Hand-over after a visit to a chemicals pilot plant. Their hoses run from vessels to trolleys, and now and then a trolley drives off with the hose still on. They have breakaway hose sockets and need the vessel half: a self-sealing quick coupling nipple with a KF16 flange. It must shut by itself when the socket leaves.

**Volume:** 500 a year. Versions with other port ends will follow and should share as much as possible.

**Port:** ISO 2861 KF16: 30 mm outside, rim 3 mm, back 15°, recess 17.2 x 2.5 mm, bore 16 mm. Behind the taper, their clamp needs everything under 20 mm diameter up to 9 mm from the flange face.

**Socket, measured from the nipple's tip:**
- nose 22 mm diameter for 10.5 mm, then a 30° ramp
- ridge 24.5 mm, from 12.7 to 14.3 mm
- round groove for eight 6 mm locking balls, floor 22.3 mm, centred at 17 mm
- guide land 24.5 mm, from 23 to 29 mm
- a fixed tappet, head 14 mm and up to 3 mm thick on a 7 mm stem, enters by 11.8 mm at most

**Targets:**
- at most 105 mm long, 45 mm across and 400 g, as it hangs on the clamp
- 40 l/min of water at no more than 1 bar drop, coupled
- at most 0.1 ml left outside the seal on parting
- line from 0.01 mbar absolute to 1 bar gauge; it must also shut under vacuum
- site rule: walls and shut valve good for 50 bar at half of yield, and the lock must hold the socket at that pressure; the clamped flange joint is exempt
- straight breakaway pull up to 600 N
- at most 130 N to push the valve open at 1 bar gauge
- 0 to 110 °C; solvents including acetone and toluene, glycol coolant, mild alkaline cleaner
- seals renewed on site with hand tools

---

**What is left on the face**

The spill limit of 0.1 ml decides the valve. The usual disc that closes on a cone behind the mouth would leave the mouth full. Here that is a hole 14.3 mm wide and 5.5 mm deep, or 0.88 ml. So I take a piston whose face comes flush with the tip and which seals on its outside, close behind the face. What stays outside the seal is the thin ring round the piston's lead-in, about 0.02 ml.

The tappet's head is 14 mm, so the piston's head is 14 too, in a mouth of 14.3. With the tappet 11.8 mm in, its 3 mm head lies between 8.8 and 11.8 mm behind the tip. The mouth must have opened out by then. It is 5.5 mm long and widens at 45° to a passage of 18.5 mm, reached at 7.6 mm. I give the piston 12 mm of travel.

The passage is a compromise with the locking balls, whose groove lies outside it. At 18.5 mm the gap round a 14 mm head is π/4 × (18.5² − 14²) = 115 mm², and the wall under the groove is (22.3 − 18.5)/2 = 1.9 mm. At 40 l/min the water runs at 5.8 m/s, a velocity head of 0.17 bar, so the 1 bar allows nearly six heads. I estimate that the path costs about three. A 17.5 mm passage would thicken the wall by 0.5 mm but leave 87 mm², where 1 bar is only 3.4 heads. I keep 18.5.

**A seal that the stream cannot reach**

An O-ring on the piston would travel out of the mouth and back past its edge at every coupling. A bare O-ring in the nose would lie open to the stream, which passes at over 5 m/s. Instead I put the O-ring inside an endless PTFE channel that fills a groove in the nose. The channel's floor, 0.5 mm thick, is pressed onto the piston by the rubber behind it. Neither piston nor stream touches the O-ring.

The O-ring is 15 x 1.5. With the piston in place it has (17.3 − 15.05)/2 = 1.125 mm of room, a squeeze of 25%, and fills 79% of the channel. Acetone rules out NBR and FKM, and toluene rules out EPDM, so both O-rings are FFKM.

Under vacuum the air pushes the piston inward with 0.101 N/mm² × 154 mm² = 16 N. The spring must beat that and the seal's drag. I choose 1.5 mm wire of 301 stainless, 13 mm outside, ten active coils, 51 mm free and 34 mm fitted. Its rate is 70 000 × 1.5⁴ / (8 × 11.5³ × 10) = 2.9 N/mm, so it gives about 50 N shut and 85 N open. That leaves 34 N at the seat against a drag that I estimate at 14 N. Where the piston enters the ring, over 40 N is left against an estimated 23 N. Fully open the spring is 22 mm long, 4 mm clear of its solid length.

**Stops and guides**

Three fins on the piston, 18.3 mm across and 2.5 mm wide, run in the passage and stop on its 45° cone. That sets the face flush. At 50 bar the piston pushes with 770 N, plus 50 N from the spring. Spread over about 14 mm² of fin, that is some 60 MPa.

The stem, 6.9 mm, slides in a 7 mm bore through a spring holder. The holder stands on three legs in the housing. The bore goes right through, so no liquid is shut in behind the stem. The piston's hub meets the holder's hub at 12 mm. The spring sits round these hubs on seats 12.5 mm across. Piston and holder share one window shape with 4.5 mm corners, so one 8 mm cutter mills both.

**Where to split the housing**

The fins do not pass the mouth, so the piston must go in from behind, and the seals must be renewable. The housing therefore parts at an M30 x 1 thread, with 36 mm flats on the body and a 32 mm hexagon on the adapter. The joint O-ring, 25.12 x 1.78, sits ahead of the thread. The thread stays dry and cannot bleed trapped gas into a vacuum line.

For this version alone, adapter and flange could be turned in one piece, without a weld. But other port ends are to follow, so I keep the adapter common and weld on a short stub. A second screwed joint would add a seal and a leak path. The stub has a pilot of 18.95 mm in the adapter's 19 mm bore and a bevel down to a root 1 mm thick. The first pass melts root and pilot together, so no crevice stays inside. A fillet is laid over it.

The three lengths are 20 mm of stub, 24.5 of hexagon and 49.5 of body, 94 in all. Only the collar is 40 mm across. A round 40 mm bar in place of the hexagon would add about 70 g and break the 400 g limit.

**Materials and making**

Stub and adapter are 316L because they are welded. The piston is 316L as well, and electropolished because it slides in the seal. Body and holder are not welded, so I take 303, which cuts more freely. At 500 a year no mould or die pays, so stub, adapter, body, piston and holder are turned from bar, and the flats, windows and legs are milled.

This asks some things of the shapes. Thread, seal bore, passage and stop cone of the body are cut in one chucking from behind, and mouth and seal groove together from the nose. Threads end in reliefs. The adapter's thread, seal land and holder seat are also cut together, with the seat 24 mm from the weld. The PTFE ring is turned from rod. Spring, O-rings and filler wire are wound or bought to size.

**Assembly**

1. Set the stub in the bare adapter, weld, pickle, passivate and leak test.
2. Stand the holder on the adapter's shoulder, roll on the joint O-ring and stand the spring on the holder.
3. Roll the valve O-ring into its PTFE channel, fold both into the nose groove and round them with a pin.
4. Push the piston into the body from behind.
5. Grease the thread and press the body on against a little over 20 N of spring until the thread bites, then tighten to 50 N m.
6. Stroke the valve and test for leaks, shut and coupled.

**Check against the customer's list**

In the program I enter wider limits than the list asks for: 64 bar, a pull of 740 N, 0.001 mbar and -15 to 130 °C. The verdicts below are for the customer's figures only.

- Port and clamp: met. The flange has the KF16 sizes, and the 19 mm neck, with its fillet, is still under 20 mm at 9 mm.
- Socket profile: met as drawn, with the nose at 22 mm, ridge and land at 24.5 mm, and the groove's floor at 22.3 mm, centred 17 mm from the tip. The tappet has only 0.2 mm in hand before the piston's hard stop, so the sockets must be gauged.
- Size: met, 94 mm long and 40 mm across.
- Mass: met, about 340 to 360 g.
- Flow: to be tested. I estimate 55 l/min at 1 bar. The least section is a ring gap of 115 mm², not a round hole.
- Spill: 0.02 ml by geometry. The film on the faces is to be tested.
- Vacuum: the spring closes the valve on these sums. Drag and helium leakage are to be tested.
- 1 bar gauge: met by the nipple. Catalogues rate KF clamps differently, from about 0.5 to 1.5 bar gauge, so the customer's clamp is to be checked. The 50 bar walls do not raise the line's rating.
- 50 bar, walls and valve: met for the steel, except that the wall under the locking balls is still open (next point). The hoop stress is 5 × 18/(2 × 1) = 45 MPa in the weld root taken alone, 34 MPa under the joint groove and 26 MPa in the nose. The fins at 60 MPa are the highest of these, against about 85 MPa for half of 316L's yield, or some 70 MPa at 110 °C. Whether the PTFE ring creeps into the 0.15 mm gap round the piston, at 50 bar and 110 °C, is to be tested.
- 50 bar, lock: to be tested. Pressure on the nose (1900 N) and the pull (600 N) give 2500 N, or 21 MPa in plain tension under the groove. The balls also press locally, and I estimate another 85 MPa of bending under one of them, so I claim no factor of two there. The site rule asks for it in the walls, so this stays open: the stress under a ball must be worked out in full before release, and if it passes half of 303's yield, the body needs a stronger steel or a thicker wall there. A small dent would not hold the fins, which have 0.1 mm of play a side.
- Breakaway at 600 N: the path through ridge, thread and weld is strong enough. The pull makes 10 MPa in the 60 mm² of the weld root and, by the estimate above, about 25 MPa under a ball. The customer's flange clamp has to carry the same pull, and that is to be tested. That the valve shuts before the nose leaves the socket's seal is to be tested.
- Opening force: about 85 N of spring plus 15 N of pressure, 100 N against 130. Springs may come out stiffer, so the first batch is to be measured.
- Temperature and media: to be tested by soaking. 303 pits sooner than 316L, so this version is not for chlorides or acids.
- Service: two spanners open it, and both O-rings and the PTFE ring can be picked out by hand. Folding a new PTFE ring into its closed groove on site is to be tested.
- Shared parts: met. Another port end changes only the stub.

design.py (build123d, millimetres) builds the pieces and their assembly, and ends with product, the parts list, where each made piece names the folder of its shop programs. Its other words: bodies: what moves as one, the first standing still; joins: how the copies of a body hold; joints: a tree, each at 0 in the pose drawn; flexible: thin and springy; stops: copies that meet at the end of a range; springs: their two ends; order: each copy with the way it comes from, and how far; show: about six seconds of the product at work; stands: false if it is held, hung or bolted down; mounted: what a wall, door or bench holds; in_place: wound, tied or threaded where it sits; yearly: how many are made in a year; spec: the ratings, loads, sizes and flows of such a product.

FILE: design.py
"""Clean-break coupling nipple, 12 mm bore, with a welded KF16 flange."""
from math import copysign, cos, radians, tan

from build123d import *


LENGTH = 94
EDGE = 0.3  # broken edges
CHAMFER = 0.5
ROOT_R = 0.5  # at shoulders
PLAY = 0.05  # of close fits, on the diameter
GLAND_EDGE, GLAND_R = 0.15, 0.2  # seal grooves to ISO 3601-2

# Flange stub: ISO 2861 KF16
FLANGE_D, FLANGE_RIM, FLANGE_TAPER = 30, 3, 15
RECESS_D, RECESS_L, FLANGE_BORE = 17.2, 2.5, 16
NECK_D, NECK_END, NECK_R = 19, 9.5, 0.6
BOSS_D, STUB_L = 22.5, 20

# Weld: a single bevel, melted through at its root of 1 together with the pilot, and capped with a fillet
WELD_ROOT_D, WELD_BORE, BEVEL, PILOT_L, PILOT_R = 20, 18, 30, 0.8, 0.2
BEAD_D, BEAD_L = 29, 4.2
HOLLOW_D, HOLLOW_AT, HOLLOW_R = 32.4, 15.4, 5  # centre and radius of the fillet's hollow
RIPPLES, RIPPLE_L, RIPPLE_LEAN, RIPPLE_SLOPE = 42, 4, 55, 4

# Adapter
HEX_AF, HEX_D, HEX_L = 32, 36, 24.5
THREAD_D, PITCH, THREAD_END = 30, 1, 10  # M30 x 1
RELIEF_W, SPIGOT_RELIEF_D = 2, 28.4
SPIGOT_L, CHAMBER_D, ADAPTER_BORE = 16.5, 22, 19
JOINT_RING_D, JOINT_CORD = 25.12, 1.78  # AS568-022
JOINT_BORE, JOINT_GROOVE_D, JOINT_GROOVE_W, JOINT_GROOVE_AT = 27.9, 25.2, 2.4, 12.8

# Nipple body, from the collar's rear face
BODY_L = LENGTH - STUB_L - HEX_L
COLLAR_D, COLLAR_L = 40, 20
FLATS_AF, FLATS_L = 36, 9.6
COVE_D, COVE_R, COVE_AT = 36.1, 2, 5.1
BAND_D, BAND_AT, BAND_W = 39.2, 11.8, 4.5
LAND_D, LAND_END = 24.5, 26.5
WAIST_D, WAIST_R, NOSE_D, TIP_R = 23, 2, 22, 1
BALL_GROOVE_D, BALL_R, BALL_AT = 22.3, 3, 32.5
RIDGE_AT, RIDGE_END, RIDGE_BEVEL, RAMP = 35.2, 36.8, 15, 30
BODY_THREAD_L, BODY_RELIEF_D, CORE_D = 8.5, 30.4, THREAD_D - PITCH
SOCKET_L, LEAD_IN = SPIGOT_L + 0.3, 20
PASSAGE_D, MOUTH_L, SEAT_ANGLE = 18.5, 5.5, 45  # leaves a wall of 1.9 under the locking balls
VALVE_RING_D, VALVE_CORD = 15, 1.5
GLAND_D, GLAND_W, GLAND_LIP = 17.3, 3.5, 1.2
CHANNEL_W, SUPPORT_PLAY, SUPPORT_GRIP = 2, 0.1, 0.05  # the endless support ring shuts the O-ring in

# Valve
STROKE = 12  # takes a tappet head 3 thick clear of the stop cone
FACE_D, HEAD_D, HEAD_L, HEAD_R, FINS_END = 13.2, 14, 5.2, 0.5, 10
HEAD_PLAY, FINS_PLAY = 0.3, 0.2  # the head has more than the guides, so that its land rubs on no steel
GUIDE_D, STEM_L, STEM_PLAY = 7, 20, 0.1
HUB_D, PISTON_HUB_L, SEAT_D = 9.5, 7, 12.5  # hubs centre the spring on seats that go all round
LEGS, LEG_W, LEG_R, LEG_L = 3, 2.5, 4.5, 6  # fins and legs have one section
WIRE, SPRING_D, COILS, SPRING_FREE, SPRING_L = 1.5, 13, 10, 51, 34  # ends ground; about 50 N shut, 85 N open

FLANGE_BACK = FLANGE_RIM + (FLANGE_D - NECK_D) / 2 * tan(radians(FLANGE_TAPER))
PILOT_D, PILOT_END = ADAPTER_BORE - PLAY, STUB_L + PILOT_L
ADAPTER_L = HEX_L + SPIGOT_L
MOUTH_D, SEAL_D = HEAD_D + HEAD_PLAY, HEAD_D - SUPPORT_GRIP
GLAND_AT = BODY_L - GLAND_LIP - GLAND_W
SUPPORT_D, SUPPORT_W = GLAND_D - SUPPORT_PLAY, GLAND_W - SUPPORT_PLAY
PISTON_HUB_END = FINS_END + PISTON_HUB_L
PISTON_L = PISTON_HUB_END + STEM_L
HOLDER_HUB_L = SPRING_L - PISTON_HUB_L - STROKE
HOLDER_END = LEG_L / 2 + HOLDER_HUB_L

# Places along the axis, from the flange's face
AXIS_Z = COLLAR_D / 2
BODY_X = STUB_L + HEX_L
SPRING_X = LENGTH - FINS_END - SPRING_L
HOLDER_X = SPRING_X - LEG_L
SEAL_X = LENGTH - GLAND_LIP - SUPPORT_W / 2


def run(large, small, angle):
    """Length of a cone between two diameters."""
    return (large - small) / 2 / tan(radians(angle))


def gland(mouth, floor, z, width):
    """Outline of a seal groove, with broken edges and round roots."""
    lip, end = mouth + copysign(2 * GLAND_EDGE, floor - mouth), z + width
    return [(mouth, z - GLAND_EDGE), (lip, z), (floor, z, GLAND_R), (floor, end, GLAND_R), (lip, end), (mouth, end + GLAND_EDGE)]


def both_ends(half):
    """An outline, carried on by its mirror image about z = 0."""
    return [*half, *((d, -z, *radius) for d, z, *radius in half[::-1])]


# Turned outlines: (diameter, z), or (diameter, z, corner radius)
FLANGE = [(RECESS_D + 2 * EDGE, 0), (FLANGE_D, 0, EDGE), (FLANGE_D, FLANGE_RIM, EDGE), (NECK_D, FLANGE_BACK, NECK_R)]
BOSS = [(NECK_D, NECK_END, NECK_R), (BOSS_D, NECK_END, EDGE)]
PILOT = [(PILOT_D, PILOT_END), (PILOT_D, STUB_L, PILOT_R), (WELD_ROOT_D, STUB_L),
         (BOSS_D, STUB_L - run(BOSS_D, WELD_ROOT_D, BEVEL))]
RECESS = [FLANGE[0], (RECESS_D, EDGE), (RECESS_D, RECESS_L), (FLANGE_BORE, RECESS_L)]
FLARE = [(WELD_BORE, PILOT_END), (WELD_BORE, STUB_L), (FLANGE_BORE, STUB_L - run(WELD_BORE, FLANGE_BORE, BEVEL))]

HEX_CORNERS = [(HEX_D - 2 * CHAMFER, 0), (HEX_D, CHAMFER), (HEX_D, HEX_L - CHAMFER), (HEX_AF + 1, HEX_L)]
SPIGOT = [(JOINT_BORE - PLAY - 2 * EDGE, ADAPTER_L), (JOINT_BORE - PLAY, ADAPTER_L - EDGE),
          (JOINT_BORE - PLAY, HEX_L + THREAD_END), (THREAD_D, HEX_L + THREAD_END - PITCH), (THREAD_D, HEX_L)]
JOINT_GLAND = gland(JOINT_BORE - PLAY, JOINT_GROOVE_D, HEX_L + JOINT_GROOVE_AT, JOINT_GROOVE_W)
WELD_END = [(ADAPTER_BORE + 2 * PILOT_R, 0), (ADAPTER_BORE, PILOT_R)]
CHAMBER = [(CHAMBER_D + 2 * EDGE, ADAPTER_L), (CHAMBER_D, ADAPTER_L - EDGE),
           (CHAMBER_D, HOLDER_X - STUB_L), (ADAPTER_BORE, HOLDER_X - STUB_L)]

BAND_FLANK = run(COLLAR_D, BAND_D, 45)
COLLAR = [(COLLAR_D - 2 * CHAMFER, 0), (COLLAR_D, CHAMFER)]
BAND = [(COLLAR_D, BAND_AT), (BAND_D, BAND_AT + BAND_FLANK),
        (BAND_D, BAND_AT + BAND_W - BAND_FLANK), (COLLAR_D, BAND_AT + BAND_W)]
MOUTH = [(MOUTH_D + EDGE, BODY_L), (MOUTH_D, BODY_L - EDGE)]
PLUG = [MOUTH[0], (NOSE_D, BODY_L, TIP_R), (NOSE_D, RIDGE_END + run(LAND_D, NOSE_D, RAMP)), (LAND_D, RIDGE_END),
        (LAND_D, COLLAR_L, ROOT_R), (COLLAR_D - 2 * CHAMFER, COLLAR_L), (COLLAR_D, COLLAR_L - CHAMFER)]
WAIST = [(LAND_D, RIDGE_AT), (WAIST_D, RIDGE_AT - run(LAND_D, WAIST_D, RIDGE_BEVEL)),
         (WAIST_D, LAND_END + run(LAND_D, WAIST_D, 45), WAIST_R), (LAND_D, LAND_END)]
LEAD_AT = BODY_THREAD_L + RELIEF_W
SOCKET = [(CORE_D, LEAD_AT), (JOINT_BORE, LEAD_AT + run(CORE_D, JOINT_BORE, LEAD_IN)), (JOINT_BORE, SOCKET_L, ROOT_R)]
PASSAGE = [(CHAMBER_D, SOCKET_L), (PASSAGE_D, SOCKET_L + run(CHAMBER_D, PASSAGE_D, SEAT_ANGLE)),
           (PASSAGE_D, BODY_L - MOUTH_L - run(PASSAGE_D, MOUTH_D, SEAT_ANGLE)), (MOUTH_D, BODY_L - MOUTH_L)]
VALVE_GLAND = gland(MOUTH_D, GLAND_D, GLAND_AT, GLAND_W)

SUPPORT_BORE = both_ends([(MOUTH_D, SUPPORT_W / 2), (SEAL_D, SUPPORT_W / 2 - run(MOUTH_D, SEAL_D, LEAD_IN))])
SUPPORT_RIM = both_ends([(SUPPORT_D - 2 * GLAND_EDGE, SUPPORT_W / 2), (SUPPORT_D, SUPPORT_W / 2 - GLAND_EDGE)])

FINS_D, STEM_D, LEGS_D = PASSAGE_D - FINS_PLAY, GUIDE_D - STEM_PLAY, CHAMBER_D - PLAY
HEAD = [(0, 0), (FACE_D, 0, EDGE), (HEAD_D, -run(HEAD_D, FACE_D, LEAD_IN), HEAD_R),
        (HEAD_D, -MOUTH_L + run(MOUTH_D, HEAD_D, SEAT_ANGLE)),
        (FINS_D, -MOUTH_L - run(FINS_D, MOUTH_D, SEAT_ANGLE), HEAD_R), (FINS_D, -FINS_END)]
STEM = [(STEM_D - 2 * CHAMFER, -PISTON_L), (STEM_D, CHAMFER - PISTON_L), (STEM_D, -PISTON_HUB_END, ROOT_R),
        (HUB_D, -PISTON_HUB_END, EDGE), (HUB_D, -FINS_END)]
HUB = [(GUIDE_D, HOLDER_END), (HUB_D, HOLDER_END, EDGE), (HUB_D, LEG_L / 2),
       (LEGS_D - 2 * CHAMFER, LEG_L / 2), (LEGS_D, LEG_L / 2 - CHAMFER)]


def section(*corners):
    """Half section of a turned shape about z."""
    with BuildSketch(Plane.XZ) as half:
        with BuildLine():
            Polyline([(d / 2, z) for d, z, *_ in corners], close=True)
        make_face()
        for d, z, *radius in corners:
            if radius:
                fillet(half.vertices().sort_by_distance((d / 2, z))[0], *radius)
    return half.sketch


def ring(inner, outer, z, width):
    """Half section of a plain ring or groove."""
    return section((inner, z), (outer, z), (outer, z + width), (inner, z + width))


def cord(inner, radius, z):
    """Half section of an O-ring or a round groove."""
    with BuildSketch(Plane.XZ) as half:
        with Locations((inner / 2 + radius, z)):
            Circle(radius)
    return half.sketch


def windows(z):
    """The flow gaps between three legs round a spring seat."""
    with BuildSketch() as star:
        Circle(SEAT_D / 2)
        with PolarLocations(0, LEGS):
            Rectangle(COLLAR_D, LEG_W, align=(Align.MIN, Align.CENTER))
        fillet(star.vertices().sort_by_distance((0, 0))[:2 * LEGS], LEG_R)
    with BuildSketch(Plane.XY.offset(z)) as gaps:
        Circle(CHAMBER_D)
        add(star.sketch, mode=Mode.SUBTRACT)
    return gaps.sketch


def make_flange_stub():
    with BuildPart() as stub:
        revolve(section(*FLANGE, *BOSS, *PILOT[::-1], *FLARE, *RECESS[:0:-1]), Axis.Z)
    return stub.part


def make_weld_bead():  # the filler as it lies after welding
    with BuildPart() as ripple:
        hollow = Plane((HOLLOW_D / 2, 0, HOLLOW_AT), x_dir=(1, 0, 1), z_dir=(0, 1, 0))
        with BuildSketch(hollow * Rot(X=RIPPLE_LEAN)):
            Ellipse(HOLLOW_R, HOLLOW_R / cos(radians(RIPPLE_LEAN)))
        extrude(amount=RIPPLE_L, dir=(hollow * Rot(X=RIPPLE_SLOPE)).z_axis.direction)
    with BuildPart() as bead:
        revolve(section(*PILOT[2:], (BOSS_D, STUB_L - BEAD_L), (BEAD_D, STUB_L)), Axis.Z)
        with PolarLocations(0, RIPPLES):
            add(ripple.part, mode=Mode.SUBTRACT)
    return bead.part


def make_adapter():
    with BuildPart() as adapter:
        revolve(section(*HEX_CORNERS, *SPIGOT[::-1], *CHAMBER, *WELD_END[::-1]), Axis.Z)
        with BuildSketch():
            RegularPolygon(HEX_AF / 2, 6, major_radius=False)
        extrude(amount=ADAPTER_L, mode=Mode.INTERSECT)
        revolve(ring(SPIGOT_RELIEF_D, THREAD_D, HEX_L, RELIEF_W), Axis.Z, mode=Mode.SUBTRACT)
        revolve(section(*JOINT_GLAND), Axis.Z, mode=Mode.SUBTRACT)
    return adapter.part


def make_nipple_body():
    with BuildPart() as body:
        revolve(section(*COLLAR, *PLUG[:0:-1], *MOUTH, *PASSAGE[::-1], *SOCKET[::-1], (CORE_D, 0)), Axis.Z)
        revolve(section(*BAND), Axis.Z, mode=Mode.SUBTRACT)
        revolve(cord(COVE_D, COVE_R, COVE_AT), Axis.Z, mode=Mode.SUBTRACT)
        revolve(section(*WAIST), Axis.Z, mode=Mode.SUBTRACT)
        revolve(cord(BALL_GROOVE_D, BALL_R, BALL_AT), Axis.Z, mode=Mode.SUBTRACT)
        revolve(ring(CORE_D, THREAD_D, 0, BODY_THREAD_L), Axis.Z, mode=Mode.SUBTRACT)
        revolve(ring(CORE_D, BODY_RELIEF_D, BODY_THREAD_L, RELIEF_W), Axis.Z, mode=Mode.SUBTRACT)
        revolve(section(*VALVE_GLAND), Axis.Z, mode=Mode.SUBTRACT)
        chamfer(body.edges().group_by(Axis.Z)[0].sort_by(SortBy.RADIUS)[0], EDGE)
        with BuildSketch():
            Circle(COLLAR_D)
            Rectangle(COLLAR_D + 2, FLATS_AF, mode=Mode.SUBTRACT)
        extrude(amount=FLATS_L, mode=Mode.SUBTRACT)
    return body.part


def make_valve_piston():
    with BuildPart() as piston:
        revolve(section(*HEAD, *STEM[::-1], (0, -PISTON_L)), Axis.Z)
        extrude(windows(-FINS_END), FINS_END - HEAD_L, mode=Mode.SUBTRACT)
    return piston.part


def make_spring_holder():  # alike at both ends, so that it fits either way round
    with BuildPart() as holder:
        revolve(section(*both_ends(HUB)), Axis.Z)
        chamfer(holder.edges().filter_by(lambda e: e.is_closed).group_by(SortBy.RADIUS)[0], CHAMFER)
        extrude(windows(-LEG_L / 2), LEG_L, mode=Mode.SUBTRACT)
    return holder.part


def make_valve_spring():
    with BuildPart() as spring:
        revolve(ring(SPRING_D - 2 * WIRE, SPRING_D, 0, SPRING_L), Axis.Z)
    return spring.part


def make_support_ring():  # a channel whose floor the O-ring presses on the piston
    with BuildPart() as support:
        revolve(section(*SUPPORT_BORE, *SUPPORT_RIM[::-1]), Axis.Z)
        revolve(ring(VALVE_RING_D, SUPPORT_D, -CHANNEL_W / 2, CHANNEL_W), Axis.Z, mode=Mode.SUBTRACT)
    return support.part


def make_o_ring(bore, thickness):  # at its free size
    with BuildPart() as seal:
        Torus((bore + thickness) / 2, thickness / 2)
    return seal.part


def on_axis(x):
    return [x, 0, AXIS_Z]


def at(x, turn=0):
    """Lays a piece's z along the product's axis."""
    return Location(on_axis(x), (0, 90, turn))


if __name__ == "__main__":
    assembly = Compound(children=[
        at(0) * make_flange_stub(),  # Flange stub-1
        at(STUB_L, 30) * make_adapter(),  # Adapter-1
        at(0) * make_weld_bead(),  # Weld bead-1
        at(BODY_X, -2) * make_nipple_body(),  # Nipple body-1
        at(LENGTH) * make_valve_piston(),  # Valve piston-1
        at(HOLDER_X + LEG_L / 2) * make_spring_holder(),  # Spring holder-1
        at(SPRING_X) * make_valve_spring(),  # Valve spring-1
        at(SEAL_X) * make_support_ring(),  # Support ring-1
        at(SEAL_X) * make_o_ring(VALVE_RING_D, VALVE_CORD),  # Valve O-ring-1
        at(BODY_X + JOINT_GROOVE_AT + JOINT_GROOVE_W / 2) * make_o_ring(JOINT_RING_D, JOINT_CORD),  # Joint O-ring-1
    ])

product = {
    "name": "Breakaway clean-break coupling nipple with KF16 flange",
    "yearly": 500,
    "pieces": {
        "Flange stub": {"folder": "flange_stub", "material": "stainless steel 316L", "finish": "stainless"},
        "Adapter": {"folder": "adapter", "material": "stainless steel 316L", "finish": "stainless", "threads": [
            {"male": True, "d": THREAD_D, "pitch": PITCH, "from": [0, 0, HEX_L + RELIEF_W], "to": [0, 0, HEX_L + THREAD_END]}]},
        "Weld bead": {"bought": "TIG filler wire ER316L 1.6", "material": "stainless steel 316L", "finish": "stainless"},
        "Nipple body": {"folder": "nipple_body", "material": "stainless steel 303", "finish": "stainless", "threads": [
            {"male": False, "d": THREAD_D, "pitch": PITCH, "from": [0, 0, 0], "to": [0, 0, BODY_THREAD_L]}]},
        "Valve piston": {"folder": "valve_piston", "material": "stainless steel 316L", "finish": "stainless"},
        "Spring holder": {"folder": "spring_holder", "material": "stainless steel 303", "finish": "stainless"},
        "Valve spring": {"folder": "valve_spring", "material": "stainless spring steel 301", "finish": "stainless"},
        "Support ring": {"folder": "support_ring", "material": "PTFE", "finish": "white plastic", "flexible": True},
        "Valve O-ring": {"bought": f"ORING {VALVE_RING_D}x{VALVE_CORD}", "material": "rubber FFKM", "finish": "black rubber"},
        "Joint O-ring": {"bought": f"ORING {JOINT_RING_D}x{JOINT_CORD}", "material": "rubber FFKM", "finish": "black rubber"},
    },
    "bodies": {"housing": ["Adapter-1"], "piston": ["Valve piston-1"]},
    # TIG all round, on a rotator and purged inside: the root pass, then the fillet
    "joins": [["Flange stub-1", "Adapter-1", "weld"], ["Weld bead-1", "Flange stub-1", "weld"], ["Weld bead-1", "Adapter-1", "weld"]],
    "joints": [{"name": "valve", "type": "slide", "on": "housing", "moves": "piston",
                "at": on_axis(LENGTH), "axis": [-1, 0, 0], "range": [0, STROKE]}],
    "stops": [{"joint": "valve", "at": 0, "between": ["Valve piston-1", "Nipple body-1"]},
              {"joint": "valve", "at": STROKE, "between": ["Valve piston-1", "Spring holder-1"]}],
    "springs": [{"copy": "Valve spring-1", "from": ["housing", on_axis(SPRING_X)], "to": ["piston", on_axis(SPRING_X + SPRING_L)]}],
    "order": [
        {"put": ["Adapter-1"]},
        {"put": ["Flange stub-1"], "from": [-1, 0, 0], "travel": 10},
        {"put": ["Weld bead-1"], "in_place": "poured"},  # melted in under the torch
        {"put": ["Spring holder-1"], "from": [1, 0, 0], "travel": 40},
        {"put": ["Joint O-ring-1"], "from": [1, 0, 0], "travel": 20},
        {"put": ["Valve spring-1"], "from": [1, 0, 0], "travel": 30},
        {"group": "nose", "steps": [
            {"put": ["Nipple body-1"]},
            {"group": "seal", "steps": [
                {"put": ["Support ring-1"]},
                {"put": ["Valve O-ring-1"], "from": [1, 0, 0], "travel": 10}]},
            {"put": ["@seal"], "from": [1, 0, 0], "travel": 10},
            {"put": ["Valve piston-1"], "from": [-1, 0, 0], "travel": 55}]},
        {"put": ["@nose"], "from": [1, 0, 0], "travel": 55},
    ],
    "show": [{"move": {"valve": STROKE}, "seconds": 2}, {"move": {"valve": 0}, "seconds": 1.5},
             {"move": {"valve": STROKE}, "seconds": 2}, {"move": {"valve": 0}, "seconds": 0.5}],
    "stands": False,
    "mounted": ["Flange stub-1"],  # by the line's centring ring and clamp
    "spec": {
        "size": [LENGTH, COLLAR_D, COLLAR_D], "grams": 340,
        "mates": [["Flange stub-1", "KF16 flange", on_axis(0), [-1, 0, 0]],
                  ["Nipple body-1", "clean-break plug DN12", on_axis(LENGTH), [1, 0, 0]]],
        "vacuum": ["Flange stub-1", "Adapter-1", "Nipple body-1"], "mbar": 0.001, "range_c": [-15, 130],
        "wetted": ["Flange stub-1", "Adapter-1", "Nipple body-1", "Valve piston-1", "Spring holder-1", "Valve spring-1",
                   "Support ring-1", "Valve O-ring-1", "Joint O-ring-1"],
        "bar": 64,  # design pressure of walls, weld and valve
        "line_bar": 1.5,  # the most that the line may carry on a clamped KF joint: 2.5 bar absolute
        "loads": [{"in": "Nipple body-1", "bar": 64}, {"in": "Adapter-1", "bar": 64}, {"in": "Flange stub-1", "bar": 64},
                  {"on": "Nipple body-1", "newtons": 740, "way": [1, 0, 0]}],
        "flows": [{"of": "water", "bar": 64, "in": on_axis(RECESS_L + 1), "out": on_axis(LENGTH - 0.5),
                   "open": {"valve": STROKE}, "shut": {"valve": 0}, "bore": 12}],  # as a ring gap of equal area round the piston
    },
}
